We hire out end-of-line equipment to food and parts packers, who take it for a season and treat it roughly.
We want a mobile palletizing arm workstation: robot arm, gripper, roller infeed and controls on one wheeled base.

1. Volume is 100 stations a year. It is a middle-priced product.
2. It handles cartons from 220 × 200 × 130 to 400 × 270 × 350 mm, weighing up to 30 kg (the smallest up to 6 kg), at six a minute.
3. It loads pallets of up to 1,200 × 1,300 × 150 mm, one on each side, over their whole area and up to 1.5 m above the floor.
4. Cartons arrive from the customer's line at 760 mm above the floor, within 10 mm.
5. Two people move it over level concrete. It passes an opening 900 mm wide and 2.6 m high, fits a goods lift 2.4 m deep, and weighs at most 700 kg.
6. It works under a 3 m ceiling.
7. It must not tip, even in an emergency stop from full speed with a full load. Floors are industrial concrete and may be drilled.
8. After a stop or a power cut the arm stands still and keeps hold of its carton.
9. Sites offer 220 V single phase, fused at 20 A, and compressed air at 6 bar.
10. The air is full of carton dust. Pallet trucks hit the infeed: allow for a sideways push of 1 kN.
11. Our depots must be able to change any arm motor without taking the arm down.
12. It works behind the customer's fence, to ISO 10218-2.

The maker is a general machine builder with machining, sheet-metal, welding, paint and electrical shops. Its suppliers offer castings, forgings, gears, extrusions, mouldings, springs, rubber and printed parts.

---

**Reach and height**

The pallets settle the arm. I put their near edges 630 mm from the waist axis, so the smallest carton has its centre between 740 mm and about 1,890 mm out. The gripper's foam hangs 442 below the wrist pivot. The pivot therefore works between 722 high (first layer, carton top at 280) and 1,942 (top of the stack). Midway is 1,332, and I set the shoulder at 1,375.

Palletizing needs a level tool and one turn about the vertical, so four driven axes are enough. A six-axis arm adds two drives and puts one at the elbow. A shoulder-size motor and reducer there weigh 18 kg, or 18 × 9.81 × 0.87 = 154 N m on the shoulder. Even after saving the rod that it replaces, that takes most of the shoulder's spare torque. I choose a linkage arm: the motors for upper arm and forearm both sit at the shoulder, a crank and rod drive the forearm, and two levelling parallelograms keep the tool plumb.

The upper arm is 870 long and the forearm 1,070. The controller keeps 36° to 150° between them, so that no parallelogram flattens. At 150° the wrist is 1,875 from the shoulder. For the first layer that gives √(1,875² − 653²) + 70, about 1,825 from the waist. Small cartons in the outer corners lie up to 65 further. A forearm longer by 65 would add about 26 N m to an axis that already uses 460 of its 495, so I accept off-centre picks there.

**What the axes must hold**

*Forearm.* 30 kg of carton and about 11 kg of wrist and gripper, at 1.07 m, ask 430 N m. The forearm itself brings this to about 460. A 6 N m servo through a 141:1 cycloidal reducer gives about 680 at 80% efficiency, so the reducer's 495 is the limit.

*Shoulder.* The same load plus both arms and the rods asks about 580 N m with the upper arm level, which is more than 495. Two extension springs run from posts 206 above the shoulder to the elbow axis. With the arm level each pulls 530 N at a lever of 201 mm, together 213 N m, which leaves about 365. A larger reducer would also do it, but with larger barrels and a heavier turret.

*Waist.* I limit level acceleration to 4 m/s² with a full load, or 2.2 rad/s² at 1.8 m. With about 160 kg m² that is 350 N m against 490. The cables must rise through the axis, so the reducer is hollow and its motor stands 98 to one side, driving through 22 and 76 teeth.

*Tool.* A 200 W servo and an 80:1 strain-wave unit are rated 29 N m. The unit's bearing takes 124 N m of tilt; I estimate 91 for 30 kg picked 50 off centre, at 4 m/s². A brake stop is sharper: its tilt, and the sideways pull on the suction, must be worked out before release. The planned 250°/s needs 3,333 rpm from a motor rated at 3,000, which the supplier must confirm.

Eight M10 class 12.9 bolts join each shoulder reducer to crank or arm. Friction holds 8 × 38 kN × 0.15 × 0.033 m = 1,500 N m on oily faces, against an estimated 1,420 in a brake stop. That is thin, so the faces are degreased at assembly and a diamond dowel adds to it.

**Standing still on a narrow base**

The deck is 600 wide, with its feet 260 to each side of the centre. Its pieces add up to about 590 kg. With a full load aboard, 620 × 9.81 × 0.26 = 1,580 N m holds the station against tipping. I estimate that the arm at rest asks 1,020, but a brake stop asks 2,240. Even a deck 850 wide, about the most that the 900 opening allows, would hold only 2,640 with its extra 80 kg, which leaves too little in hand. Ballast would have to be 660 / (9.81 × 0.26) = 260 kg, which breaks the 700 kg limit. Instead two M12 bolts go through the deck into screw anchors. With a factor of 1.5, one bolt carries (1.5 × 2,240 − 1,580) / 0.38 m = 4.7 kN. The anchor's supplier must confirm that load, and the bolt's tightening on top, for the site's concrete. A sensor watches each bolt head, and without both the arm only runs at teaching speed. The anchors stand 32 mm proud, and people would trip over them once the station leaves. Whoever fetches it must screw them out and fill the holes.

**Making a hundred a year**

That volume pays for patterns and simple dies, not for mould tools.

- Deck, pedestal frame, turret and conveyor stand are laser-cut S235 plate and sawn box tube, welded. The turret's two barrels are milled in line after welding, because both reducers share one axis.
- The upper arm has two 25 mm 6061 plates, pocketed and joined by webs, and its seats are bored after welding. The reducer drives the far plate alone; where its pocket begins, 1,420 N m on 57,000 mm³ is 25 MPa, so its depth serves stiffness. The forearm is a welded box with 8 mm sides of 5052.
- Three pieces are sand-cast and milled: the iron waist housing, which encloses gears and grease; the ductile iron crank; and the A356 wrist fork.
- Cabinets are 1.5 mm DC01, laser-cut and bent. The guides, stop and paddle that cartons rub on are 304.
- Pins are turned from 42CrMo4.
- The vacuum chambers are sawn from an extrusion, about 36 m a year.

Servos, reducers, bearings, springs, rollers, pusher, air unit, air tank and switchgear are bought. The shoulder reducers' steps and bolt circles are drawn to suit my barrels and must be agreed with the supplier.

**Infeed and gripper**

Thirteen rollers at 69.85 pitch suit chain loops of 22 links, and keep three rollers under a carton 220 long. The guides stand 303 apart. A cylinder pushes each carton against the far guide, so the arm always finds it in the same place.

The gripper's 40 foam cells of Ø25 at 0.6 bar hold 40 × 491 mm² × 0.06 N/mm² = 1,180 N, four times the carton's weight. Each cell has a 0.8 mm restrictor, so uncovered ones leak little. A fleece keeps dust out of the ejector, whose air branches off before the lubricator.

**Leads, assembly and service**

The leads for turret and arm rise through the waist, gripped at both ends of a free length of 755 mm that takes the twist of ±160°. Those for the tool run inside the upper arm under two clamps, in a slack bow round the elbow, through the forearm, and in a loop at the tool.

The order is base, pedestal, waist drive, turret, upper arm with crank, reducers from outside, motors, forearm, wrist, rods, springs, gripper, console and conveyor. The waist motor comes out through a covered window in the pedestal. The shoulder motors are on the outside; their brakes go with them, so the arm is pinned upright and propped first. The wrist motor lifts out upward once tube and tool flange are off.

**Check against the brief**

- Cost: not costed; a middle price is unproven until the bought parts and shop hours are priced.
- Payload of 30 kg: not shown yet. At rest the forearm has 7% in hand, but on estimated masses, and 3 kg more at the wrist would use it up. Wrist, gripper and forearm are to be weighed, and lightened if need be; the drives' heating in continuous work is to be tested.
- Carton sizes: met. A width of 270 fits between the guides, and the lowest carton stands 40 above them.
- Six a minute: to be tested. Two quarter turns of 1.7 s and four vertical moves of up to 1.15 s make 8 s of the 10, which leaves 2 s for gripping, release and the longer turns to the rear corners.
- Pallet area: met by calculation, with off-centre picks at the outer corners of a 1,300 pallet. With 200 × 220 cartons, 4 of 30 in the first layer lie up to 65 out of reach and are gripped off centre. They weigh at most 6 kg, or 59 N. About 20 cells still lie fully on them, and even at half the vacuum, as more cells leak, these hold 20 × 491 × 0.03 = 295 N. Such picks are to be tested.
- Stack height of 1.5 m: met by calculation. With the pivot at 1,942 the reach is √(1,875² − 567²) + 70, about 1,857, so the same off-centre picks serve.
- Infeed height: met, 763 and adjustable at the feet.
- Moving: met in size, at 755 wide over pusher and motor, 2,350 high and 2,082 long. Mass is about 590 kg by calculation and is to be weighed. Six casters carry it, and 3% rolling resistance is 170 N for two people.
- Ceiling: met, about 2,710 at the wrist's highest point.
- Tipping: not shown yet. Full speed needs the floor bolts, and these rest on the anchors, whose permissible load isn't confirmed yet; a brake stop is to be tested.
- Stop or power cut: open if the air fails too, otherwise to be tested. Every arm axis has a spring brake, and the ejector's valve opens without current. The carton is held only while air pressure lasts, so the ejector draws from a 10 l tank behind a check valve, on the deck under the infeed. As soon as the pressure switch drops, at 5.5 bar, the arm sets its carton down and waits. A quarter turn of 1.7 s and two vertical moves of up to 1.15 s make 4 s, which at a guessed 150 l/min take 10 l of air; down to 4 bar the tank gives 10 × (5.5 − 4) = 15 l. The ejector's real use is to be measured. The shut-off doesn't empty the tank, so it has a hand vent of its own, which must be opened before anyone works on the air. After a stop or in a power cut the arm can't set the carton down, and a lost air supply remains a weakness: from 6 bar down to 4 the tank lasts 8 s, and each minute of holding would take 75 l of tank. If the air fails too, people must keep clear of the carton until it has dropped or the air is back. So this need stays open: the buyer must say whether a power cut stops the compressor as well, and how long a carton must then hang. A larger tank or a catch under the carton depends on that answer, which isn't in yet.
- Supply: the air unit is rated for 10 bar and so withstands the 6; the pressure that reaches the working ejector is to be measured. 3.5 kW is 15.9 A at a power factor of 1, but the drives' rectifiers draw more: at their usual 0.65 or so it is about 24 A. The arm needs that only in two lifts and two starts of a turn, about 1 s each in a cycle of 10 s. With a guessed 8 A in between, the fuse is heated as if by a steady √(0.4 × 24² + 0.6 × 8²) = 16 A. The current is to be tested.
- Push of 1 kN: to be tested. At the rail's top it has a lever of 0.64 m, which gives 82 MPa if one leg takes it all; the pads, their welds and bolts are unproven. They are to be calculated first, and the 8 mm pads made thicker if the legs don't share the push.
- Dust: filters on cabinet and suction; their life is to be tested.
- Motor changes: met, with the arm propped.
- ISO 10218-2: to be assessed. Sockets for the fence and a pendant, and a safety relay, are provided.

design.py (build123d, millimetres) builds the pieces and their assembly, and ends with product, the parts list, where each made piece names the folder of its shop programs. Its other words: bodies: what moves as one, the first standing still; joins: how the copies of a body hold; joints: a tree, each at 0 in the pose drawn; stops: copies that meet at the end of a range; loops: pins that close a linkage; couples: gears, screws, belts and cables; springs: their two ends; cables: drawn only; order: each copy with the way it comes from, and how far; show: about six seconds of the product at work; beside: lies by the product; bends: pressed aside as the other moves; yearly: how many are made in a year; spec: the ratings, loads, sizes and flows of such a product; drives: what moves each axis; tools: tool points with their payload. Part 1 of 7:

FILE: design.py
"""Movable carton palletizing workstation: a four-axis linkage arm on a cabinet, with a roller infeed, on one wheeled base."""
import math
from functools import cache

from build123d import *


# ---------------------------------------------------------------- axes and links
SHOULDER_Z = 1375
UPPER_ARM = 870
FOREARM = 1070
CRANK = 160                      # also the forearm's tail
TOOL_OFFSET = 70                 # wrist pivot to the fourth axis
REAR_LINK = (-99, 77)            # short side of the first levelling parallelogram, x and z
FRONT_LINK = (65, 75)            # short side of the second
ELBOW_Z = SHOULDER_Z + UPPER_ARM
TOOL_X = FOREARM + TOOL_OFFSET

# ---------------------------------------------------------------- base
DECK = 140                       # top of the base plate
BASE_X, BASE_W, BASE_T = (-620, 1400), 600, 20
SPINE_X, SPINE_W, SPINE_H, SPINE_WALL = (180, 1190), 80, 60, 4
SPINE_PORT_X, SPINE_PORT_D = 340, 25      # the spine is the cable duct to air unit and conveyor
FOOT_AT = [(x, y) for x in (-590, 385, 1360) for y in (-260, 260)]
FOOT_D, FOOT_PAD, FOOT_STEM, FOOT_HEIGHT = 100, 25, 20, 192
CASTER_AT = [(x, y) for x in (-330, 850, 1190) for y in (-200, 200)]
CASTER_HOLES, CASTER_PLATE_T, CASTER_WHEEL, CASTER_TRAIL, CASTER_DROP = (76, 54), 4, 75, 22, 77
FLOOR_BOLT_AT, FLOOR_BOLT, FLOOR_ANCHOR = [(430, -120), (430, 120)], (12, 130), (19, 32, 26)      # the anchor's head: across flats, height and thread
BOLT_SENSOR_AT, BOLT_SENSOR_PITCH = [(x, y - math.copysign(20.5, y)) for x, y in FLOOR_BOLT_AT], 22      # its nose stands 1.5 from the head, and 4.5 from the shank of a bolt that isn't home
BASE_EARTH_AT = (-60, -80)
# The pallet sensors hang under the deck and look at the middle block of each pallet, at half its height
PALLET_SENSOR_Z, PALLET_SENSOR_D, SENSOR_BRACKET_Y, SENSOR_BRACKET, SENSOR_BRACKET_T = 75, 18, 167, (56, 38, 72), 2      # the bracket's width, foot and leg
SENSOR_BRACKET_SCREWS, SENSOR_SLOT, SENSOR_NUT_H = [(-19, 24), (19, 24)], 8, 4
SENSOR_LEAD_Y, DECK_HOLE = 120, 14

# ---------------------------------------------------------------- pedestal
SHEET = 1.5
CABINET_W = 550
PEDESTAL_X, PEDESTAL_TOP, PEDESTAL_PLATE = (-175, 177), 1068, 20
SKIN_RADIUS = 12
POST_AT, POST, POST_WALL = [(x, y) for x in (-115, 115) for y in (-190, 190)], 80, 3      # frame under the skin
POST_LENGTH = PEDESTAL_TOP - DECK - 2 * PEDESTAL_PLATE
PEDESTAL_BOLTS = [(x, y) for y in (-120, 120) for x in (-140, 140)] + [(x, y) for y in (-240, 240) for x in (-40, 40)]
FRAME_HALF = CABINET_W / 2 - SHEET
STRIP_X, STRIP_W, STRIP_T = -162, 20, 6
SKIN_SCREW_Z, SKIN_SCREW_X = (351, 539, 727, 1020), (-140, -25, 110)
SKIN_GROMMET_AT, SKIN_GROMMET_D = (-110, 178), 16
LID_SCREWS = [(x, y) for x in (-100, 150) for y in (-200, 200)]
PALLET_LAMP_AT = [(-150, -262), (-150, 262)]
SERVICE_X, SERVICE_Z, SERVICE_SCREW_Z = (-170, -112), (822, 923), (841, 902)
HARNESS_Y, HARNESS_Z, HARNESS_W, HARNESS_T = -17, 380, 80, 3      # holds the arm's cables below their free twist
HARNESS_BOLTS, HARNESS_SCREWS = [(-22, -48), (22, -48)], [(-29, 0), (29, 0)]
HARNESS_D, HARNESS_GRIP = 33, 20      # a rubber insert grips each lead, at both ends of the twist
HARNESS = {"shoulder": (0, 10, 10), "forearm": (0, -10, 10), "tool": (-11, 0, 8), "air": (11, 0, 8), "sensors": (0, 0, 5), "earth": (-9, 10, 3)}      # x, y and diameter
MOTOR_WINDOW, MOTOR_WINDOW_Z, MOTOR_COVER_LAP = (160, 290), 820, 22      # in the far side: the waist motor comes out here
STATUS_LAMPS, PENDANT_SOCKET = [(-140, z) for z in (863, 883, 903)], (-131, 841)

# ---------------------------------------------------------------- console
CONSOLE_X, CONSOLE_TOP, PLINTH_H, JAMB = (-535, -176), 992, 36, 15
CONSOLE_BOLTS = [(x, y) for x in (-480, -420) for y in (-225, 225)]
DOOR_W, DOOR_Z, DOOR_DEPTH, DOOR_GAP = 510, (205, 971), 20, 3
HINGE_AT = (CONSOLE_X[0] + DOOR_DEPTH / 2, DOOR_W / 2 - DOOR_DEPTH / 2)
DOOR_OPEN, HINGE_HEAD = 112, 5.4
REBATE, REBATE_LAP, DOOR_SEAL = DOOR_DEPTH + 6, 8, (6, 8)      # a frame behind the door, and the width and height of its seal
LATCH_GRIP = REBATE + 2 * SHEET
DOOR_EARTH_AT, SILL_EARTH_AT = (200, 700), (-200, 187)
LATCH_AT, ISOLATOR_AT, DOOR_BUTTONS = (-195, 610), (-187, 869), [(155, 858), (71, 858)]      # y and z
DOOR_LABEL_HOLES = [(10, 948), (-40, 948)]
PANEL_HOLE = 22.5                # for 22 mm buttons, IEC 60947-5
FAN_AT, OUTLET_AT, FAN_CUTOUT = (-409, 372), (-409, 850), 125      # the outlet filter is on the far side
PORT_PLATE_AT, PORT_PLATE, NETWORK_AT, INLET_AT = (-383, 244), (104, 54), (-408, 244), (-362, 244)
FENCE_AT = (-408, 244)           # on the far side: the socket for the fence's gate switches and outer stop buttons
HOOK_HOLES = [(x, z) for x in (-439, -396) for z in (836, 898)]
DUCT_Z, DUCT = 250, (200, 80)    # opening from console to pedestal
HOOD_X, HOOD_W, HOOD_FRONT, HOOD_REAR = (-505, -185), 490, 60, 142
HOOD_SLOPE = math.degrees(math.atan2(HOOD_REAR - HOOD_FRONT, HOOD_X[1] - HOOD_X[0]))
HOOD_STRIP_W, HOOD_STRIP_T, HOOD_SCREW_X = 20, 6, (-465, -365)
SCREEN_AT, SCREEN, SCREEN_CUTOUT, SCREEN_STUDS = (165, -45), (300, 380), (250, 330), (274, 354)      # along the slope, and y
HOOD_BUTTONS = [(50, 195), (115, 195), (180, 195)]
USB_AT = (-140, 30)              # on the hood's front: y, and below the top edge
BACKPLATE_W, BACKPLATE_Z, BACKPLATE_T, BACKPLATE_STANDOFF = 468, (310, 960), 2, 20      # all that stands on it
BACKPLATE_X = CONSOLE_X[1] - BACKPLATE_STANDOFF - BACKPLATE_T
BACKPLATE_SCREWS = [(y, z) for y in (-224, 224) for z in (328, 942)]
DRIVE_Z, DRIVE_H, LARGE_DRIVE_Y, SMALL_DRIVE_Y, RESISTOR_Y = 830, 170, (-150, -50, 50), 130, 195
CONTROLLER_AT, BOARD_AT, FILTER_AT = (-130, 610), (45, 610), (175, 610)
BOARD, BOARD_HOLES, BOARD_T, BOARD_STANDOFF = (120, 80), (110, 70), 1.6, 10
BOARD_PORTS = {"supply": (-36, -32), "valves": (-8, -32), "inputs": (28, -32), **{f"brake {k + 1}": (39 - 24 * k, 32) for k in range(4)}}
RAIL_Z, DIN_RAIL_LENGTH, DIN_SCREW_Y = 430, 420, (-200, 200)
EARTH_AT = (-170, 340)

# ---------------------------------------------------------------- waist drive
HOUSING, HOUSING_FLANGE, HOUSING_DEPTH, HOUSING_TUB, HOUSING_FLOOR, MOTOR_PAD = 290, 26, 56, 186, 24, 140
HOUSING_BOLTS = [(x, y) for x in (-122, 122) for y in (-122, -45, 45, 122)]
HOUSING_DOWELS = [(-122, -85), (122, 85)]
WAIST_Z = PEDESTAL_TOP + HOUSING_FLANGE
GEAR_ROOM = 160
WAIST_SPIGOT, WAIST_SPIGOT_H, WAIST_CASE, WAIST_CASE_T, WAIST_CASE_H, WAIST_CASE_PCD = 182, 10, 222, 20, 36, 204      # registers and bolt circles of a size 50C hollow reducer
WAIST_OUTPUT, WAIST_OUTPUT_H, WAIST_OUTPUT_PCD, WAIST_INPUT, WAIST_INPUT_PCD, WAIST_RATIO = 176, 56, 125, 84, 68, 32.54
MODULE, PINION_TEETH, GEAR_TEETH, BACKLASH = 2, 22, 76, 0.1
GEAR_CENTRES = MODULE * (PINION_TEETH + GEAR_TEETH) / 2
GEAR_Z, GEAR_W, GEAR_BORE, GEAR_RECESS = PEDESTAL_TOP - 28, 22, 50, 3
PINION_W, PINION_HUB, PINION_LENGTH, PINION_POCKET = 26, 36, 46, 56
SLEEVE_D, SLEEVE_BORE, SLEEVE_FLANGE, SLEEVE_PCD, SLEEVE_SINK, SLEEVE_LENGTH = 47, 37, (68, 4), 59, 7, 130
SLEEVE_SEAL, SLEEVE_TRACK = (45, 60, 8), 30
STOP_PEG, STOP_PEG_AT = (32, 44), (108, -88)      # on the housing; its twin under the turret meets it at 162.6 degrees each way
PEG_SLEEVE, PEG_SINK = (42, 35), 18      # the sleeves cushion a knock; a hit at full speed crushes them, and the M16 screws hold
GREASE_Z, DRAIN_AT = 11, (60, 0)      # grease goes in at the flange's front edge, and out at its far edge
ZERO_PIN, WAIST_ZERO_AT, ARM_ZERO_AT = 8, (114, 22), (16, 108)      # a pin through turret and housing, or through post, arm and crank, finds the axes' zeros

# ---------------------------------------------------------------- 130 and 60 frame servos
SERVO_FRAME, SERVO_FLANGE, SERVO_SPIGOT, SERVO_PCD, SERVO_SHAFT, SERVO_SHAFT_L, SERVO_SHOULDER = 130, 12, 110, 145, 22, 50, 6
SERVO_BODY, SERVO_BRAKE, SERVO_ENCODER, SERVO_NOTCH = 88, 128, 156, 22
SERVO_BOX_DROP, SERVO_GLAND = 101, 60
KEY_W, KEY_TOP = 6, 13.5         # DIN 6885 key on the 22 shaft
SMALL_FRAME, SMALL_FLANGE, SMALL_SPIGOT, SMALL_PCD, SMALL_SHAFT, SMALL_SHAFT_L = 60, 7, 50, 70, 14, 28
SMALL_LENGTH = 97                # of a 200 W motor with brake and encoder; the wrist has room for 113

# ---------------------------------------------------------------- turret
TURRET_PILOT, TURRET_PLATE, TURRET_T, TURRET_BORE = 3, (252, 272), 20, HARNESS_D
TURRET_Z = WAIST_Z + WAIST_OUTPUT_H - TURRET_PILOT
TURRET_TOP = TURRET_Z + TURRET_T
CHEEK_Y, CHEEK_R = 88, 97
WALL_W, WALL_TOP, WINDOW_W, REAR_SILL, FRONT_SILL = 256, 1293, 160, 1240, 1280
WALL_X = CHEEK_R - TURRET_T
# Stops: the upper arm meets a peg at -43 degrees and the front buffers at 98; the crank meets the rear buffer at -27 and a front one at 99
CRANK_BUFFER_Y, ARM_BUFFER_Y, BUFFER_D, BUFFER_H, FRONT_BUFFER_H = -33, 61, 25, 40, 15
BACK_STOP_AT, CHEEK_RELIEF = (-124, 5), 48      # the far cheek ends so far above the shoulder, for the level rod to pass
TURRET_EARTH_AT = (0, -36)
CONDUIT_D, CONDUIT_Z, CONDUIT_BEND = 25, 1204, 32
HATCH_Z, HATCH, HATCH_PITCH = 1243, (44, 34), 30
JUNCTION_Z, JUNCTION_PITCH = 1222, 84
BARREL_D, BARREL_Y = 190, (CHEEK_Y + TURRET_T, 170)
POST_Y, POST_T, POST_W, SPRING_PIN_RISE = BARREL_Y[0], 15, 50, 206
POST_SCREW_RISE, POST_SCREW_X = 146, (-18, -6, 6, 18)      # the near post is screwed to a horn of its cheek
SPRING_Y, SPRING_D, SPRING_WIRE, SPRING_COILS, SPRING_HOOK, HOOK_WIRE = 140, 32, 4.5, 106, 88, 6
HOOK_BUSH = (14, 20, 26, 3, 10)      # ISO 2795 flanged bush: bore, outside, flange, its thickness, length
BUSH_LENGTH = SPRING_Y + 4 - POST_Y - POST_T

# ---------------------------------------------------------------- shoulder reducers, measured outward from the output face
REDUCER_BODY, REDUCER_FLANGE, REDUCER_NOSE, REDUCER_PILOT, REDUCER_CARRIER = 140, 170, 98, 40, 112
REDUCER_SEAT, REDUCER_LENGTH, REDUCER_BOLT_SEAT, REDUCER_PCD, REDUCER_OUTPUT_PCD, REDUCER_RATIO = 67, 87, 76, 154, 66, 141
# The eight output bolts bear on the hardened carrier, at 74 N m and 38 kN each: their friction holds 1500 N m on oily faces, over the drive's 1240 and a brake stop's 1420,
# and 2000 on degreased ones, as they are fitted. The register centres arm and crank; a diamond dowel, pressed into each, slides into the reducer, clocks it, and holds 700 N m more.
OUTPUT_DOWEL, OUTPUT_DOWEL_SUNK, OUTPUT_DOWEL_PCD = (8, 24), 13, 72
DOWEL_HEAD, DOWEL_LAND, DOWEL_WAIST = 7.97, 2, 6      # across its lands, their width, and across its relieved sides: the hole may lie 0.1 nearer the register or further off
BOLT_SEAL_RECESS = (15, 1.5)     # in the output face, for an O-ring round each bolt
ADAPTER_T, ADAPTER_BORE, ADAPTER_SINK = 24, 90, 7
ADAPTER_PILOT, ADAPTER_PORT_Z, ADAPTER_PORTS = (120, 4), 14, (101.25, 281.25)      # the grease ports lie above and below, between two bolts

# ---------------------------------------------------------------- upper arm, crank and rods
ARM_Y, ARM_T, ARM_HUB_R, ARM_TIP_R = 48, 25, 68, 50
ARM_FACE = ARM_Y + ARM_T
ARM_TAPER = math.degrees(math.asin((ARM_HUB_R - ARM_TIP_R) / UPPER_ARM))
ARM_POCKET, ARM_POCKET_DEPTH, ARM_POCKET_RIM = (185, 665), 15, 22
WEB_SPAN, WEB_T, WEB_INSETS = (160, 708), 10, (17, 5)      # rear and front
CLAMP_AT, CLAMP_H, CLAMP_T, CLAMP_SCREW_Y = (175, 695), 22, 10, (-38, 0, 38)
CLAMP_W, CLAMP_BLOCK, CLAMP_SQUEEZE = 2 * ARM_Y - 2, 16, 0.4
ARM_LEADS = {"tool": (9, 8), "air": (19.5, 8), "sensors": (29, 5)}      # y and diameter, under the clamps
CLIP_BORE, CLIP_WALL, CLIP_W, CLIP_REACH = 16, 2.5, 12, 18      # DIN 3016, round the three leads
HUB_BEARING, HUB_FLOAT = (90, 115, 13), 1.5      # 61818; its inner ring floats on the crank, and takes up the welded widths
ELBOW_BEARING, ELBOW_SEAL = (35, 62, 18), (45, 62, 5)      # 32007
CAP_D, CAP_T, CAP_PCD, CAP_SPIGOT = 90, 8, 76, 2
SHIM = 0.5                       # packs of shims, 0.2 to 0.8 as measured, set the tapered bearings and take up the welded widths
CRANK_Y, CRANK_HUB_R, CRANK_EYE_R, CRANK_BORE = (-46, -21), 55, 32, 34
CRANK_HORN = (46, 95, 20)        # lands on its buffer when the forearm hangs 9 degrees past straight down
ROD_BEARING, SEAT_LIP, SEAT_RIM, CLIP_T, CLIP_GROOVE = (20, 42, 12), 3, 5, 1.75, (44.5, 1.85)      # 6004 and DIN 472
EYE_BEARING = (20, 42, 30)       # NNF 5004
PIN_D, PIN_SHOULDER, PIN_HEAD, PIN_SPACER = 20, 25, 4, 5
EYE_R, EYE_NECK, EYE_LENGTH, EYE_W = 30, 28, 90, SEAT_LIP + EYE_BEARING[2] + SEAT_RIM
ROD_D, ROD_WALL, ROD_THREAD, LOCK_NUT_H = 28, 7, 32, 14.8
ROD_GAP = 2                      # the studs are bonded into the tube; each eye is set by half turns, and locked by its nut
ROD_LENGTH = UPPER_ARM - 2 * (EYE_LENGTH + LOCK_NUT_H + ROD_GAP)
LEVEL_Y, LEVEL_T, LEVEL_EYE_R, LEVEL_SET, LEVEL_W, LEVEL_KNEE = 106, 20, 27, 38, 36, 62      # LEVEL_Y: its far face
LEVEL_HOLES = [(-LEVEL_SET, y) for y in (100, UPPER_ARM - 100)]      # the rod is screwed down by these for boring
ROCKER_Y, ROCKER_WEB, ROCKER_HUB_R, ROCKER_END_R = POST_Y + POST_T, POST_T, 33, 20      # ROCKER_Y: its far face
ROD_END_D, ROD_END_BORE, ROD_END_W, ROD_END_REACH, TOP_ROD_D = 42, 16, 21, 64, 16      # ISO 12240-4, series K
TOP_PIN, TOP_STACK = 40, 40.5      # ball, spacer and lug are longer than the screw's shoulder, so that the nut clamps them
TOP_ROD_LENGTH, TOP_ROD_THREAD = FOREARM - 2 * (ROD_END_REACH - 22), 40

# ---------------------------------------------------------------- forearm and wrist
FOREARM_W, FOREARM_SIDE, FOREARM_STRIP = 70, 8, 6
FOREARM_R, FOREARM_CROWN, CROWN_R, TAIL_END, TAIL_TOP = 36, 91, 250, -222, 36
TOP_STRIP_X, BOTTOM_STRIP_X = (-110, FOREARM - 70), (-30, FOREARM - 25)
FOREARM_PORT, FOREARM_PORT_SIZE, FOREARM_CLIP_X, WRIST_CLIP_X = (880, 0), (80, 34, 16), 965, 40      # cable port and clips on the far side
ELBOW_BOSS, ELBOW_BOSS_W, NOSE_BOSS, NOSE_BOSS_W = 56, 76, 60, 72
WRIST_BEARING, WRIST_SEAL = (25, 47, 15), (32, 47, 5)      # 32005
EAR_Y, EAR_T, EAR_R, LUG_R, LUG_HOLES = 38, 12, 34, 18, [(38, 56), (54, 56)]
SHAFT_HEAD, SHAFT_PCD = (52, 4), 43      # the wrist shaft is screwed to the far ear
WRIST_FLOOR, WRIST_X, WRIST_LIP, WRIST_CORNER = (-62, -48), (24, 114), -27, 26
WAVE_CASE, WAVE_CASE_T, WAVE_CASE_H, WAVE_SPIGOT, WAVE_PCD = 80, 18, 22, 56, 74
WAVE_OUTPUT, WAVE_OUTPUT_PCD, WAVE_LENGTH, WAVE_RATIO = 60, 54, 26, 80
WAVE_HUB_FLOOR, WAVE_HUB_ROOM, WAVE_CAP = 3, 1.5, (16, 4)      # a screw draws the generator's floor onto the motor's shaft; a cap shuts its way in through the output
FLANGE_D, FLANGE_T, FLANGE_PCD, FLANGE_RECESS = 80, 12, 63, 40      # ISO 9409-1-63-4-M6
FLANGE_Z = ELBOW_Z + WRIST_FLOOR[0] - WAVE_LENGTH - FLANGE_T

# ---------------------------------------------------------------- tube and gripper
TUBE_D, TUBE_WALL, TOOL_DROP = 35, 3, 251
TUBE_FOOT, TUBE_FOOT_T, TUBE_FOOT_PCD = 68, 8, 54
TUBE_SLOTS, TUBE_SLOT = (60, 190), (50, 16)      # hose slots on the far side
GRIP_TOP = FLANGE_Z - TOOL_DROP
GRIP_PLATE, GRIP_PLATE_T = (120, 250), 20
GRIP_W, GRIP_H, GRIP_LENGTH, GRIP_Y, GRIP_WALLS = 140, 50, 178, 73, (8, 4, 5)      # walls: top, side, bottom
GRIP_SCREWS, GRIP_CAP_SCREWS = (44, 76), (128, 36)
GRIP_RIB = (12, 8)               # under the screws, so that their holes stay blind
GRIP_CAP_T, GASKET_T, GASKET_FITTED, FOAM_T = 8, 1, 0.8, 20
CAP_NOTCH, CAP_NOTCH_PITCH = (14, 4), 98
FLEECE_T = 1                     # the suction filter
# At 0.6 bar of vacuum the 40 cells hold 1180 N; an uncovered one leaks 5 l/min through its restrictor
FOAM_HOLE, SUCTION_HOLE, SUCTION_PITCH = 25, 0.8, (35, 32)
EJECTOR_X, EJECTOR_PORTS, EJECTOR_SCREWS, EJECTOR_PLUG = -47, (-22, 22), (0, 55), 43
SWITCH_AT = [(-44, -62), (44, -70)]

# ---------------------------------------------------------------- air unit and conveyor
AIR_X, AIR_Y, AIR_TOP, AIR_FOOT, AIR_T = (283, 568), -170, 368, 45, 3
AIR_SLOT, AIR_HOLES = (296, 251, 319), [(331, 268), (331, 288)]
FRL_PORT, FRL_OUT, FRL_BRANCH = 45, -40, 56      # the ports above the screws and out from the bracket; the dry branch leaves over the bracket's edge
VALVE_PORTS = {"dry": (-20, 18), "oiled": (-20, -18), "plant": (20, 0), "filter": (12, 28), "ejector": (1, -28), "pusher out": (-8, -28), "pusher back": (-16, -28), "coils": (10, -28), "switch": (16, -28)}
AIR_BOLTS, FRL_X, FRL_PITCH, FRL_SCREW_Z, VALVE_SCREWS = [(320, -198), (545, -198)], 465, 67, 325, [(315, 305), (315, 345)]
# The ejector's tank lies on the deck under the rollers; its ports lie above and below its axis
TANK_AT, TANK, TANK_WALL, TANK_DISH, TANK_RISE, TANK_FOOT, TANK_BOLT_PITCH = (985, -140), (206, 350), 3, (120, 30), 115, 4, (372, 120)
TANK_END, TANK_PORT, TANK_PORT_D, TANK_PORT_PITCH, CHECK_VALVE_L = 185, 28, 13.2, 1.337, 38      # G1/4
RAIL_X, CONVEYOR_W, RAIL_BOTTOM, RAIL_TOP, RAIL_T, RAIL_FLANGES = (540, 1440), 420, 668, 787, 3, (40, 32)
RAIL_LIP = (58, 20)              # length and height; further on it is cut away, for nuts and guard
CHAIN_PITCH, CHAIN_W, CHAIN_INSIDE, CHAIN_H = 12.7, 17, 7.75, 12      # ISO 606 08B-1
SPROCKET_Y, SPROCKET_TEETH, SPROCKET_TIP, SPROCKET_ROOT, SPROCKET_HUB, SPROCKET_W = (158, 179), 11, 50, 36.5, 33, 7.2
ROLLERS, ROLLER_PITCH, ROLLER_Z, ROLLER_D, AXLE_D = 13, 5.5 * CHAIN_PITCH, 738, 50, 12      # 22 links round two sprockets of 11 teeth
ROLLER_X = [sum(RAIL_X) / 2 + (k - ROLLERS // 2) * ROLLER_PITCH for k in range(ROLLERS)]
LEG, LEG_WALL, LEG_X, LEG_Y = 50, 3, (693, 1290), CONVEYOR_W / 2 - 25
PAD, PAD_T, PAD_PITCH = (110, 50), 8, 84
BRACE, BRACE_WALL, BRACE_Z = 40, 2, 358
HANGER_X, HANGER_W, HANGER_Y, HANGER_BOTTOM, HANGER_RETURN, HANGER_SLOTS, HANGER_BOLTS = 990, 200, 205, 447, 23, (-70, 0, 70), (-60, 60)
TRAY_LIP, TRAY_SCREW_Z = 30, 464
CHAIN_WINDOW, CHAIN_WINDOW_Z, CHAIN_COVER, CHAIN_COVER_PITCH = (140, 150), 567, (180, 174), (162, 120)      # in the far hanger: here the drive chain is felt, oiled, opened and closed
GEARMOTOR_Z, GEARMOTOR_Y, GEARMOTOR_PITCH, GEARMOTOR_PILOT, BRACKET_T, BRACKET_BOLTS = 505, 134, 74, 52, 4, [(-30, 163), (30, 163)]
BRACKET_W, BRACKET_TOP, BRACKET_FLANGE, BRACKET_LAP = 180, 660, 44, 35      # it closes the drive chain in against the far hanger, and laps the lower guard
GUIDE_T, FAR_GUIDE_Y, NEAR_GUIDE_Y, GUIDE_TOP, FAR_GUIDE_X, NEAR_GUIDE_X = 2, 146, -157, 848, (820, 1385), (1160, 1440)
GUIDE_TAB, GUIDE_SLOT = (28, 5), (1425, 804, 838)
RAIL_SLOT, RAIL_HOLE = (940, 758, 772), (988, 761)
GUARD_GAP, GUARD_SCREW_X = 4, 570      # the chain guard's lip over the rollers
GUARD_X = (602, RAIL_X[1] + GUIDE_T)      # the chain case's end walls; the first roller, which no carton reaches, runs idle outside it
GUARD_WINDOW = (915, 1076)       # in the lower guard's floor, over the motor bracket, for the drive chain
FLANGE_SCREW_Y = 192
FAR_GUIDE_SCREWS, NEAR_GUIDE_SCREWS = (885, 1355), (1235, 1422)
STOP_X, STOP_TOP, STOP_FOOT, STOP_LIP, CARTON_SENSOR_Z = 780, 838, 35, 12, 818
PUSHER_X, PUSHER, PUSHER_Y, PUSHER_STROKE, PUSHER_SCREWS = 976, (108, 210, 48), -177, 150, (-18, 18)
RAM_FACE, PADDLE_T, PADDLE_X, PADDLE_Z, PADDLE_SCREWS, PADDLE_SINK = 12, 5, 800, (767, 785), (-20, 20), 11.2      # at home the paddle lies 3 behind the near guide
PUSHER_PORTS, PUSHER_PORT_D, PUSHER_PORT_PITCH = [(-22, 38), (-172, 38)], 9.7, 0.907      # G1/8 in both sides; those toward the end stop are plugged
PUSHER_OUTLET, PUSHER_REAR_HOLES = (-15, 15), [(-31, 5), (31, 5)]
# Its hoses and its switches' lead go down midway between two rollers, 7 clear of each, held by an insert above and a clip below
RAIL_INSERT_X, RAIL_INSERT_D, RAIL_INSERT_GRIP, RAIL_CLIP_AT = ROLLER_X[7] + ROLLER_PITCH / 2, 20, 10, (1140, -177)
PUSHER_LEADS = {"pusher out": (0, -5.5, 6), "switches": (0, 0, 4), "pusher back": (0, 5.5, 6)}      # x, y and diameter
FLOW_CONTROL_L = 24

# ---------------------------------------------------------------- what it works on
PALLET, PALLET_X, PALLET_Y = (1200, 1300, 150), -12, 1280
CARTON, TALL_CARTON = (200, 220, 130), (200, 330, 420)

# ================================================================ modelling features
CUT = Mode.SUBTRACT
PITCH = {3: 0.5, 4: 0.7, 5: 0.8, 6: 1, 8: 1.25, 10: 1.5, 12: 1.75, 16: 2, 20: 2.5}
CLEAR = {3: 3.4, 4: 4.5, 5: 5.5, 6: 6.6, 8: 9, 10: 11, 12: 13.5, 16: 17.5}
SINK = {3: 6, 4: 8, 5: 10, 6: 11, 8: 14, 10: 17.5, 12: 20, 16: 26}
CLINCH = {4: 5.4, 5: 6.4, 6: 8.7}      # holes for self-clinching nuts
LEAD = 0.5                       # lead-in chamfer of seats and spigots
EDGE, SHEET_EDGE = 0.5, 0.3      # cut edges of plate and of sheet are broken so much where a hand meets them; small pieces are tumbled, and cut ends, seams and holes' mouths brushed by hand
ROOM = 0.1                       # play of the reducers' registers, which are too large for the boring head and are milled
TIGHT = 0.02                     # interference of dowels and of pressed bearing rings: m5 on shafts, N7 in bores
X, Y, Z = Vector(1, 0, 0), Vector(0, 1, 0), Vector(0, 0, 1)
SIDE, END = Plane.XZ, Plane.YZ   # sketch planes: (x, z) toward -y, and (y, z) toward +x
place = {}                       # where the copies of each piece stand


def sin(angle):
    return math.sin(math.radians(angle))


def cos(angle):
    return math.cos(math.radians(angle))


def ring(pcd, count, start=0, centre=(0, 0)):
    return [(centre[0] + pcd / 2 * cos(start + k * 360 / count), centre[1] + pcd / 2 * sin(start + k * 360 / count)) for k in range(count)]


def corners(length, width, centre=(0, 0)):
    return [(centre[0] + a * length / 2, centre[1] + b * width / 2) for a in (-1, 1) for b in (-1, 1)]


def outline(*points):
    """A face through corners (x, y), or (x, y, radius) where they are rounded."""
    spots, runs = [Vector(p[0], p[1]) for p in points], []
    for k, p in enumerate(points):
        here, back, on = spots[k], (spots[k - 1] - spots[k]).normalized(), (spots[(k + 1) % len(spots)] - spots[k]).normalized()
        if len(p) > 2 and p[2]:
            half = back.get_angle(on) / 2
            reach = p[2] * cos(half) / sin(half)
            runs.append((here + back * reach, here + (back + on).normalized() * (p[2] / sin(half) - p[2]), here + on * reach))
        else:
            runs.append((here,))
    return joined(runs)


def joined(runs):
    """A face from points and three-point arcs in turn, with lines between them."""
    edges = []
    for run, following in zip(runs, runs[1:] + runs[:1]):
        if len(run) == 3:
            edges.append(Edge.make_three_point_arc(*run))
        if (run[-1] - following[0]).length > 1e-6:
            edges.append(Edge.make_line(run[-1], following[0]))
    return Face(Wire(edges))


def belt(*circles):
    """The face inside a belt laid anticlockwise round circles (x, y, radius); a negative radius is a hollow."""
    def normal(a, b):
        return math.degrees(math.atan2(b[1] - a[1], b[0] - a[0]) - math.acos((a[2] - b[2]) / math.hypot(b[0] - a[0], b[1] - a[1])))
    runs = []
    for k, (x, y, r) in enumerate(circles):
        start, end = normal(circles[k - 1], circles[k]), normal(circles[k], circles[(k + 1) % len(circles)])
        sweep = (end - start) % 360 if r > 0 else -((start - end) % 360)
        runs.append(tuple(Vector(x + r * cos(start + sweep * f), y + r * sin(start + sweep * f)) for f in ((0, 0.5, 1) if r else (0,))))
    return joined(runs)


def oblong(x0, x1, y0, y1, radius=0):
    return outline((x0, y0, radius), (x1, y0, radius), (x1, y1, radius), (x0, y1, radius))


def panel(length, width, radius=0, centre=(0, 0)):
    return oblong(centre[0] - length / 2, centre[0] + length / 2, centre[1] - width / 2, centre[1] + width / 2, radius)


def slot(x, low, high, width):
    return belt((x, low, width / 2), (x, high, width / 2))


def hexagon(across_flats):
    return outline(*ring(across_flats / cos(30), 6))


def strip(path, thickness, radius=None):
    """The section of a bent sheet: path is one face, and the metal lies to its left. radius is the inside one."""
    radius, spots = radius or thickness, [Vector(*p) for p in path]
    ways = [(b - a).normalized() for a, b in zip(spots, spots[1:])]
    face, back = [], []
    for spot, before, after in zip(spots, ways[:1] + ways, ways + ways[-1:]):
        turn = before.cross(after).Z
        other = spot + Z.cross(before + after) * (thickness / (1 + before.dot(after)))
        radii = (0, 0) if abs(turn) < 1e-9 else (radius + thickness, radius) if turn > 0 else (radius, radius + thickness)
        face.append((spot.X, spot.Y, radii[0]))
        back.append((other.X, other.Y, radii[1]))
    return outline(*face, *back[::-1])


def pad(face, z0, z1, on=Plane.XY, mode=Mode.ADD):
    """Extrudes a face from z0 to z1 along the normal of the plane it is drawn on."""
    extrude(face.moved(on.offset(min(z0, z1)).location), amount=abs(z1 - z0), dir=on.z_dir, mode=mode)


def block(x0, x1, y0, y1, z0, z1, mode=Mode.ADD):
    pad(oblong(x0, x1, y0, y1), z0, z1, mode=mode)


def boss(diameter, z0, z1, points=((0, 0),), on=Plane.XY, mode=Mode.ADD):
    with Locations(*[on.location * Pos(u, v, (z0 + z1) / 2) for u, v in points]):
        Cylinder(diameter / 2, abs(z1 - z0), mode=mode)


def hole(diameter, z0, z1, points=((0, 0),), on=Plane.XY):
    boss(diameter, z0, z1, points, on, CUT)


def tapped(size, face, end, points=((0, 0),), on=Plane.XY):
    """Blind tapped holes from face to end; the core hole runs two pitches further."""
    hole(size, face, end, points, on)
    hole(core(size), face, end + math.copysign(2 * PITCH[size], end - face), points, on)


def reamed(diameter, face, end, points):
    """Blind reamed holes from face to end; the drill before the reamer runs 2 further."""
    hole(diameter, face, end, points)
    hole(round(diameter) - 0.2, face, end + math.copysign(2, end - face), points)


def core(size):
    return round(size - PITCH[size] + 0.01, 1)


def turned(*profile, centre=(0, 0), on=Plane.XY, mode=Mode.ADD):
    """Revolves corners (diameter, z), or (diameter, z, chamfer), about the normal of the plane."""
    spots, points = [Vector(p[0] / 2, p[1]) for p in profile], []
    for k, p in enumerate(profile):
        steps = [(spots[j % len(spots)] - spots[k]).normalized() * p[2] for j in (k - 1, k + 1)] if len(p) > 2 else [Vector()]
        points += [((spots[k] + step).X, (spots[k] + step).Y) for step in steps]
    where = on.location * Pos(*centre)
    revolve(outline(*points).moved(where * SIDE.location), Axis(where.position, on.z_dir), mode=mode)


def sleeve(bore, outside, z0, z1, edge=0):
    broken = (edge,) if edge else ()
    turned((bore, z0, *broken), (outside, z0, *broken), (outside, z1, *broken), (bore, z1, *broken))


def seat(diameter, face, floor, centre=(0, 0), on=Plane.XY):
    """A bored seat with a lead-in at its mouth."""
    lead = math.copysign(LEAD, floor - face)
    turned((0, face), (diameter + 2 * LEAD, face), (diameter, face + lead), (diameter, floor), (0, floor), centre=centre, on=on, mode=CUT)


def bearing_seat(width, centre=(0, 0)):
    """Seat for bearings of 42 through a hub from z = 0 to width: a lip below, a DIN 472 groove above."""
    hole(ROD_BEARING[1] - 5, 0, width, [centre])
    seat(ROD_BEARING[1], width, SEAT_LIP, centre)
    hole(CLIP_GROOVE[0], width - SEAT_RIM, width - SEAT_RIM + CLIP_GROOVE[1], [centre])


def rim_edges(plate, *ways):
    """The edges round the outermost faces that look these ways."""
    return ShapeList(edge for way in ways for face in plate.faces().group_by(Axis((0, 0, 0), way))[-1] for edge in face.outer_wire().edges())


def bend(on, a, b, angle, thickness):
    """Bends the edge a to b of a sheet (z = 0 to thickness on its plane, metal to the left) up by angle, with a radius of
    one thickness. Gives the plane of the new flange: x runs from b to a, y away from the bend."""
    start, end = on.from_local_coords(b), on.from_local_coords(a)
    along = (end - start).normalized()
    axis = Axis(start + on.z_dir * 2 * thickness, along)
    edge = Face(Wire.make_polygon([start, end, end + on.z_dir * thickness, start + on.z_dir * thickness]))
    revolve(edge, axis, angle)
    up = on.z_dir.rotate(Axis((0, 0, 0), along), angle)
    return Plane(axis.position - up * 2 * thickness, along, up)


def pan(length, width, depth, thickness):
    """A tray with four walls, floor on z = 0, open upward; the walls meet at the corners with a small gap."""
    inset = 2 * thickness
    points = [(a * (length / 2 - inset), b * (width / 2 - inset)) for a, b in ((-1, -1), (1, -1), (1, 1), (-1, 1))]
    pad(outline(*points), 0, thickness)
    for a, b in zip(points, points[1:] + points[:1]):
        wall, run, lap = bend(Plane.XY, a, b, 90, thickness), math.dist(a, b), thickness - 0.2
        pad(outline((0, 0), (run, 0), (run + lap, lap), (run + lap, depth - inset), (-lap, depth - inset), (-lap, lap)), 0, thickness, wall)


def box_tube(width, height, wall, length):
    with BuildPart() as tube:
        with BuildSketch():
            RectangleRounded(width, height, 2 * wall)
            RectangleRounded(width - 2 * wall, height - 2 * wall, wall, mode=CUT)
        extrude(amount=length)
    return tube.part


def gear_outline(teeth):
    """Involute teeth at 20 degrees, one of them on +x."""
    pitch, base = MODULE * teeth / 2, MODULE * teeth / 2 * cos(20)
    tip, root = pitch + MODULE, pitch - 1.25 * MODULE

    def involute(radius):
        angle = math.acos(min(base / radius, 1))
        return math.tan(angle) - angle

    def point(tooth, side, radius):
        angle = 2 * math.pi * tooth / teeth + side * ((math.pi * MODULE / 2 - BACKLASH) / (2 * pitch) + involute(pitch) - involute(radius))
        return Vector(radius * math.cos(angle), radius * math.sin(angle))
    flank, runs = (max(base, root), pitch, tip), []
    for k in range(teeth):
        runs += [(point(k, -1, root),), tuple(point(k, -1, r) for r in flank), tuple(point(k, 1, r) for r in flank[::-1]), (point(k, 1, root),)]
    return joined(runs)


# ================================================================ placing
def facing(point, way, x_dir=None):
    """A place at point, with the piece's z along way."""
    return Plane(Vector(point), x_dir or (Y if abs(way.X) > 0.99 else X - way * way.X), way).location


def near(x, y, z):
    return facing((x, y, z), -Y, X)


def far(x, y, z):
    return facing((x, y, z), Y, -X)


def both(x, y, z):
    """Near and far, each with its z outward."""
    return [near(x, -y, z), far(x, y, z)]


def spread(places, points, z=0):
    return [p * Pos(u, v, z) for p in places for u, v in points]


def flat(points, z, way=Z):
    return [facing((x, y, z), way) for x, y in points]


FLIP = Rot(180, 0, 0)


# ================================================================ standard parts
@cache
def make_cap_screw(size, length):
    """ISO 4762."""
    head, key = {3: (5.5, 2.5), 4: (7, 3), 5: (8.5, 4), 6: (10, 5), 8: (13, 6), 10: (16, 8), 12: (18, 10), 16: (24, 14)}[size]
    with BuildPart() as screw:
        turned((0, -length), (size, -length, min(0.12 * size, 0.6)), (size, 0), (head, 0), (head, size, size / 10), (0, size))
        pad(hexagon(key), 0.45 * size, size, mode=CUT)
    return screw.part


@cache
def make_button_screw(size, length):
    """ISO 7380."""
    head, high, key = {4: (7.6, 2.2, 2.5), 5: (9.5, 2.75, 3), 6: (10.5, 3.3, 4)}[size]
    with BuildPart() as screw:
        turned((0, -length), (size, -length, 0.5), (size, 0), (head, 0), (head, 0.15 * high), (0.8 * head, 0.62 * high), (0.46 * head, high), (0, high))
        pad(hexagon(key), 0.4 * high, high, mode=CUT)
    return screw.part


def make_countersunk_screw(size, length):
    """ISO 10642."""
    with BuildPart() as screw:
        turned((0, -length), (size, -length, LEAD), (size, -0.62 * size), (2.24 * size, 0), (0, 0))
        pad(hexagon(0.6 * size), -0.44 * size, 0, mode=CUT)
    return screw.part


@cache
def make_set_screw(size, length):
    """ISO 4026."""
    with BuildPart() as screw:
        turned((0, -length), (size, -length, 0.6), (size, 0), (0, 0))
        pad(hexagon(size / 2), -0.39 * length, 0, mode=CUT)
    return screw.part


@cache
def make_shoulder_screw(shoulder, length):
    """ISO 7379."""
    size, thread, head, high, key = {8: (6, 11, 13, 5.5, 4), 16: (12, 18, 24, 11, 8)}[shoulder]
    with BuildPart() as screw:
        turned((0, -length - thread), (size, -length - thread, LEAD), (size, -length), (shoulder - 0.03, -length), (shoulder - 0.03, 0), (head, 0), (head, high, LEAD), (0, high))
        pad(hexagon(key), high / 2, high, mode=CUT)
    return screw.part


@cache
def make_nut(size, across_flats, height):
    with BuildPart() as nut:
        pad(hexagon(across_flats), 0, height)
        turned((size, 0), (across_flats, 0), (1.2 * across_flats, across_flats / 16), (1.2 * across_flats, height - across_flats / 16), (across_flats, height), (size, height), mode=Mode.INTERSECT)
    return nut.part


@cache
def make_ring(bore, outside, width):
    """Washers, standoffs, ring nuts and plain spacers."""
    with BuildPart() as part:
        sleeve(bore, outside, 0, width)
    return part.part


@cache
def make_dowel(diameter, length):
    with BuildPart() as dowel:
        turned((0, 0), (diameter, 0, diameter / 10), (diameter, length, diameter / 10), (0, length))
    return dowel.part


def make_stud():
    with BuildPart() as stud:
        turned((0, -65), (16, -65, 0.6), (16, 0), (0, 0))
    return stud.part


def make_clinch_stud(size, length):
    with BuildPart() as stud:
        turned((0, 0), (size, 0), (size, length, 0.6), (0, length))
    return stud.part


@cache
def make_clinch_nut(size):
    outside, height = {4: (7.9, 2), 5: (8.7, 2), 6: (11, 4)}[size]
    with BuildPart() as nut:
        turned((size, -0.9), (CLINCH[size], -0.9), (CLINCH[size], 0), (outside, 0), (outside, height), (size, height))
    return nut.part


def make_hex_screw(size, length, across_flats, height):
    with BuildPart() as screw:
        add(make_nut(size, across_flats, height))
        turned((0, -length), (size, -length, size / 10), (size, height), (0, height))
    return screw.part


def make_grease_nipple():
    """DIN 71412, form A."""
    with BuildPart() as nipple:
        pad(hexagon(9), 0, 3)
        turned((0, -8), (8, -8, LEAD), (8, 3), (5, 3), (5, 6), (6.5, 7), (6.5, 10, 1.5), (0, 10))
    return nipple.part


def make_edge_trim(width, height, radius, wall):
    """A rubber channel round the edge of a cut-out; the wall lies from z = -wall to 0."""
    with BuildPart() as trim:
        pad(panel(width, height, radius), -wall, 0)
        for z in (-wall - 1.5, 0):
            pad(panel(width + 6, height + 6, radius + 3), z, z + 1.5)
        pad(panel(width - 3, height - 3, radius - 1.5), -wall - 1.5, 1.5, mode=CUT)
    return trim.part


@cache
def make_o_ring(bore, cord):
    with BuildPart() as seal:
        Torus((bore + cord) / 2, cord / 2)
    return seal.part


@cache
def make_lip_seal(bore, outside, width):
    with BuildPart() as seal:
        turned((bore, 0), (outside, 0), (outside, width), (outside - 3, width), (outside - 3, 1.5), (bore + 3, 1.5), (bore + 3, width - 1), (bore, width - 1))
    return seal.part


def race(bore, outside):
    return bore + round((outside - bore) * 0.32)


@cache
def make_inner_ring(bore, outside, width):
    return make_ring(bore, race(bore, outside), width)


@cache
def make_outer_ring(bore, outside, width):
    """The outer ring with rolling elements and seals."""
    with BuildPart() as part:
        inside, rim = race(bore, outside) + 0.1, outside - (race(bore, outside) - bore)
        turned((inside, 0.3), (rim, 0.3), (rim, 0), (outside, 0), (outside, width), (rim, width), (rim, width - 0.3), (inside, width - 0.3))
    return part.part


def raceway(bore, outside, width, play=0):
    """The room that the rolling elements take in the inner ring of a bearing whose rings hold each other."""
    return make_ring(race(bore, outside) - 3 + play, race(bore, outside) + 3, width / 2 - play).moved(Pos(0, 0, width / 4 + play / 2))


def make_grooved_ring(*bearing):
    with BuildPart() as inner:
        add(make_inner_ring(*bearing))
        add(raceway(*bearing), mode=CUT)
    return inner.part


def make_guided_ring(*bearing):
    with BuildPart() as outer:
        add(make_outer_ring(*bearing))
        add(raceway(*bearing, 0.1))
    return outer.part


def make_circlip():
    with BuildPart() as clip:
        sleeve(ROD_BEARING[1] - 4, CLIP_GROOVE[0], 0, CLIP_T)
        boss(6, 0, CLIP_T, [(18, -6), (18, 6)])
        block(10, 25, -3.5, 3.5, 0, CLIP_T, CUT)
        hole(2.5, 0, CLIP_T, [(18, -6.5), (18, 6.5)])
    return clip.part


@cache
def make_grommet(bore, seat_diameter, wall):
    with BuildPart() as grommet:
        turned((bore, -wall - 1.5), (seat_diameter + 3, -wall - 1.5), (seat_diameter + 3, -wall), (seat_diameter, -wall), (seat_diameter, 0), (seat_diameter + 3, 0), (seat_diameter + 3, 1.5), (bore, 1.5))
    return grommet.part


def make_weld_stud():
    with BuildPart() as stud:
        turned((0, 0), (14, 0), (14, 1), (4, 1), (4, 10, LEAD), (0, 10))
    return stud.part


def make_buffer(height):
    with BuildPart() as buffer:
        turned((0, -12), (8, -12, LEAD), (8, 0), (BUFFER_D, 0), (BUFFER_D, height, 3), (0, height))
    return buffer.part


def make_cable_insert(bore, grip, leads):
    """A little larger than its hole, which squeezes it onto the leads."""
    with BuildPart() as insert:
        turned((0, -grip), (bore + 0.6, -grip, 1), (bore + 0.6, 0), (bore + 4, 0), (bore + 4, 2), (0, 2))
        for x, y, diameter in leads:
            hole(diameter, -grip, 2, [(x, y)])
    return insert.part


def make_cable_clip():
    """Its screw is the origin, and the leads run along x."""
    outside = CLIP_BORE + 2 * CLIP_WALL
    with BuildPart() as clip:
        block(-CLIP_W / 2, CLIP_W / 2, -6, CLIP_REACH, 0, 2)
        boss(outside, -CLIP_W / 2, CLIP_W / 2, [(CLIP_REACH, outside / 2 + 0.2)], END)
        hole(CLIP_BORE, -CLIP_W / 2, CLIP_W / 2, [(CLIP_REACH, outside / 2 + 0.2)], END)
        hole(CLEAR[5], 0, 2)
    return clip.part


# ================================================================ base
BASE_UNDER = DECK - BASE_T
CASTER_SCREWS = [p for centre in CASTER_AT for p in corners(*CASTER_HOLES, centre)]
LEG_AT = [(x, y) for x in LEG_X for y in (-LEG_Y, LEG_Y)]
LEG_BOLTS = [(x + s * PAD_PITCH / 2, y) for x, y in LEG_AT for s in (-1, 1)]
TANK_BOLTS = corners(*TANK_BOLT_PITCH, TANK_AT)

BOLT_SENSOR_SCREWS = [(x + s * BOLT_SENSOR_PITCH / 2, y) for x, y in BOLT_SENSOR_AT for s in (-1, 1)]
UNDER_SCREWS = [(PALLET_X + x, s * (SENSOR_BRACKET_Y + y)) for s in (-1, 1) for x, y in SENSOR_BRACKET_SCREWS]
SENSOR_LEADS = [(PALLET_X, s * SENSOR_LEAD_Y) for s in (-1, 1)]


def base_outline():
    return oblong(*BASE_X, -BASE_W / 2, BASE_W / 2, 15)


def make_base_plate():
    with BuildPart() as plate:
        pad(base_outline(), 0, BASE_T)
        chamfer(rim_edges(plate, Z, -Z), EDGE)
        hole(FOOT_STEM, 0, BASE_T, FOOT_AT)
        hole(DECK_HOLE, 0, BASE_T, FLOOR_BOLT_AT + SENSOR_LEADS)
        hole(12, 0, BASE_T, PEDESTAL_BOLTS)
        hole(8, 0, BASE_T, CASTER_SCREWS + CONSOLE_BOLTS + HARNESS_BOLTS + LEG_BOLTS + AIR_BOLTS + TANK_BOLTS)
        tapped(4, BASE_T, BASE_T - 10, BOLT_SENSOR_SCREWS + [BASE_EARTH_AT])
        tapped(5, 0, 11, UNDER_SCREWS)
    return plate.part


def make_spine():
    with BuildPart() as spine:
        add(box_tube(SPINE_W, SPINE_H, SPINE_WALL, SPINE_X[1] - SPINE_X[0]))
        hole(SPINE_PORT_D, -SPINE_H / 2, 0, [(0, SPINE_PORT_X - SPINE_X[0])], SIDE)
    return spine.part


def make_spine_bush():
    """Guards the cables at the spine's ends."""
    inside = SPINE_W - 2 * SPINE_WALL, SPINE_H - 2 * SPINE_WALL
    with BuildPart() as bush:
        pad(panel(SPINE_W, SPINE_H, 2 * SPINE_WALL), 0, 3)
        pad(panel(*inside, SPINE_WALL), -15, 0)
        pad(panel(inside[0] - 8, inside[1] - 8, 10), -15, 3, mode=CUT)
    return bush.part


def make_levelling_foot():
    with BuildPart() as foot:
        turned((0, 0), (FOOT_D, 0, 2), (FOOT_D, FOOT_PAD, 2), (36, FOOT_PAD + 3), (FOOT_STEM, FOOT_PAD + 3), (FOOT_STEM, FOOT_HEIGHT, 1), (0, FOOT_HEIGHT))
        pad(hexagon(27), FOOT_PAD + 3, FOOT_PAD + 15)
    return foot.part


def make_floor_anchor():
    """A concrete screw with a tapped head, low enough for the station to roll over it. Its shank, 85 deep in the floor, is left off."""
    across_flats, height, thread = FLOOR_ANCHOR
    with BuildPart() as anchor:
        boss(28, 0, 3)
        pad(hexagon(across_flats), 3, height)
        hole(FLOOR_BOLT[0], height - thread, height)
    return anchor.part


def make_caster():
    """Top plate, swivel head, fork, axle and brake pedal; the wheel trails toward -x."""
    with BuildPart() as caster:
        pad(panel(100, 76, 8), -CASTER_PLATE_T, 0)
        hole(CLEAR[8], -CASTER_PLATE_T, 0, corners(*CASTER_HOLES))
        boss(62, -18, -CASTER_PLATE_T)
        pad(outline((-34, -18), (-CASTER_TRAIL - 14, -CASTER_DROP - 12, 10), (-CASTER_TRAIL + 10, -CASTER_DROP - 12, 10), (30, -18)), -19, 19, SIDE)
        block(-50, 40, -16, 16, -100, -22, CUT)
        boss(10, -23, 23, [(-CASTER_TRAIL, -CASTER_DROP)], SIDE)
        pad(outline((20, -19), (48, -26), (84, -20), (84, -24), (56, -31), (52, -52), (40, -40), (20, -26)), -14, 14, SIDE)
    return caster.part


def make_caster_wheel():
    with BuildPart() as wheel:
        turned((10.2, -15), (24, -15), (24, -9), (56, -9), (56, -14), (CASTER_WHEEL, -14, 3), (CASTER_WHEEL, 14, 3), (56, 14), (56, 9), (24, 9), (24, 15), (10.2, 15))
    return wheel.part


def make_bolt_sensor():
    with BuildPart() as sensor:
        pad(panel(32, 18, 2), 0, 14)
        boss(9, 0, 10, [(0, 7)], SIDE)
        hole(CLEAR[4], 0, 14, [(-BOLT_SENSOR_PITCH / 2, 0), (BOLT_SENSOR_PITCH / 2, 0)])
    return sensor.part


def make_sensor_bracket():
    """The deck's underside is z = 0, and y points to the pallet; the sensor is set up or down in the slot."""
    (width, foot, leg), middle = SENSOR_BRACKET, PALLET_SENSOR_Z - BASE_UNDER
    with BuildPart() as bracket:
        pad(strip([(foot, 0), (0, 0), (0, -leg)], SENSOR_BRACKET_T), -width / 2, width / 2, END)
        hole(CLEAR[5], -SENSOR_BRACKET_T, 0, SENSOR_BRACKET_SCREWS)
        pad(slot(0, middle - SENSOR_SLOT, middle + SENSOR_SLOT, PALLET_SENSOR_D + 0.5), -SENSOR_BRACKET_T, 0, SIDE, CUT)
    return bracket.part


def make_pallet_sensor():
    """A threaded barrel; its lens is z = 0."""
    with BuildPart() as sensor:
        turned((0, -50), (PALLET_SENSOR_D - 2, -50), (PALLET_SENSOR_D - 2, -42), (PALLET_SENSOR_D, -42), (PALLET_SENSOR_D, 0, LEAD), (0, 0))
    return sensor.part


place["Base plate"] = [Pos(0, 0, BASE_UNDER)]
place["Spine"] = [facing((SPINE_X[0], 0, DECK + SPINE_H / 2), X)]
place["Levelling foot"] = flat(FOOT_AT, 0)
place["Foot nut"] = flat(FOOT_AT, BASE_UNDER, -Z)
place["Floor anchor"], place["Floor bolt"] = flat(FLOOR_BOLT_AT, 0), flat(FLOOR_BOLT_AT, DECK)
place["Caster"] = [Pos(x, y, BASE_UNDER) * Rot(0, 0, 180 if x < 0 else 0) for x, y in CASTER_AT]
place["Caster wheel"] = [p * near(-CASTER_TRAIL, 0, -CASTER_DROP) for p in place["Caster"]]
place["Caster screw"] = flat(CASTER_SCREWS, BASE_UNDER - CASTER_PLATE_T, -Z)
place["Spine bush"] = [facing((x, 0, DECK + SPINE_H / 2), way) for x, way in zip(SPINE_X, (-X, X))]
place["Spine grommet"] = [Pos(SPINE_PORT_X, 0, DECK + SPINE_H)]
place["Bolt sensor"] = [Pos(x, y, DECK) * Rot(0, 0, 180 if y > 0 else 0) for x, y in BOLT_SENSOR_AT]
place["Sensor screw"] = flat(BOLT_SENSOR_SCREWS, DECK + 14)
place["Sensor bracket"] = [Pos(PALLET_X, s * SENSOR_BRACKET_Y, BASE_UNDER) * Rot(0, 0, 180 if s < 0 else 0) for s in (-1, 1)]
place["Sensor bracket screw"] = flat(UNDER_SCREWS, BASE_UNDER - SENSOR_BRACKET_T, -Z)
SENSOR_SEATS = both(PALLET_X, SENSOR_BRACKET_Y, PALLET_SENSOR_Z)
place["Pallet sensor"] = spread(SENSOR_SEATS, [(0, 0)], 23)
place["Pallet sensor nut"] = [p * Pos(0, 0, z) for p in SENSOR_SEATS for z in (SENSOR_BRACKET_T, -SENSOR_NUT_H)]
place["Deck insert"] = flat(SENSOR_LEADS, DECK)


# ================================================================ pedestal
def frame_outline():
    rear, front = PEDESTAL_X[0] + 2, PEDESTAL_X[1] - 2
    return outline((rear, -FRAME_HALF, 3), (front, -FRAME_HALF, SKIN_RADIUS + 2), (front, FRAME_HALF, SKIN_RADIUS + 2), (rear, FRAME_HALF, 3))


def make_pedestal_foot():
    with BuildPart() as plate:
        pad(frame_outline(), 0, PEDESTAL_PLATE)
        pad(panel(200, 280, 30), 0, PEDESTAL_PLATE, mode=CUT)
        hole(14, 0, PEDESTAL_PLATE, PEDESTAL_BOLTS)
        for side in (-1, 1):
            tapped(5, side * FRAME_HALF, side * (FRAME_HALF - 13), [(x, PEDESTAL_PLATE / 2) for x in SKIN_SCREW_X], SIDE)
    return plate.part
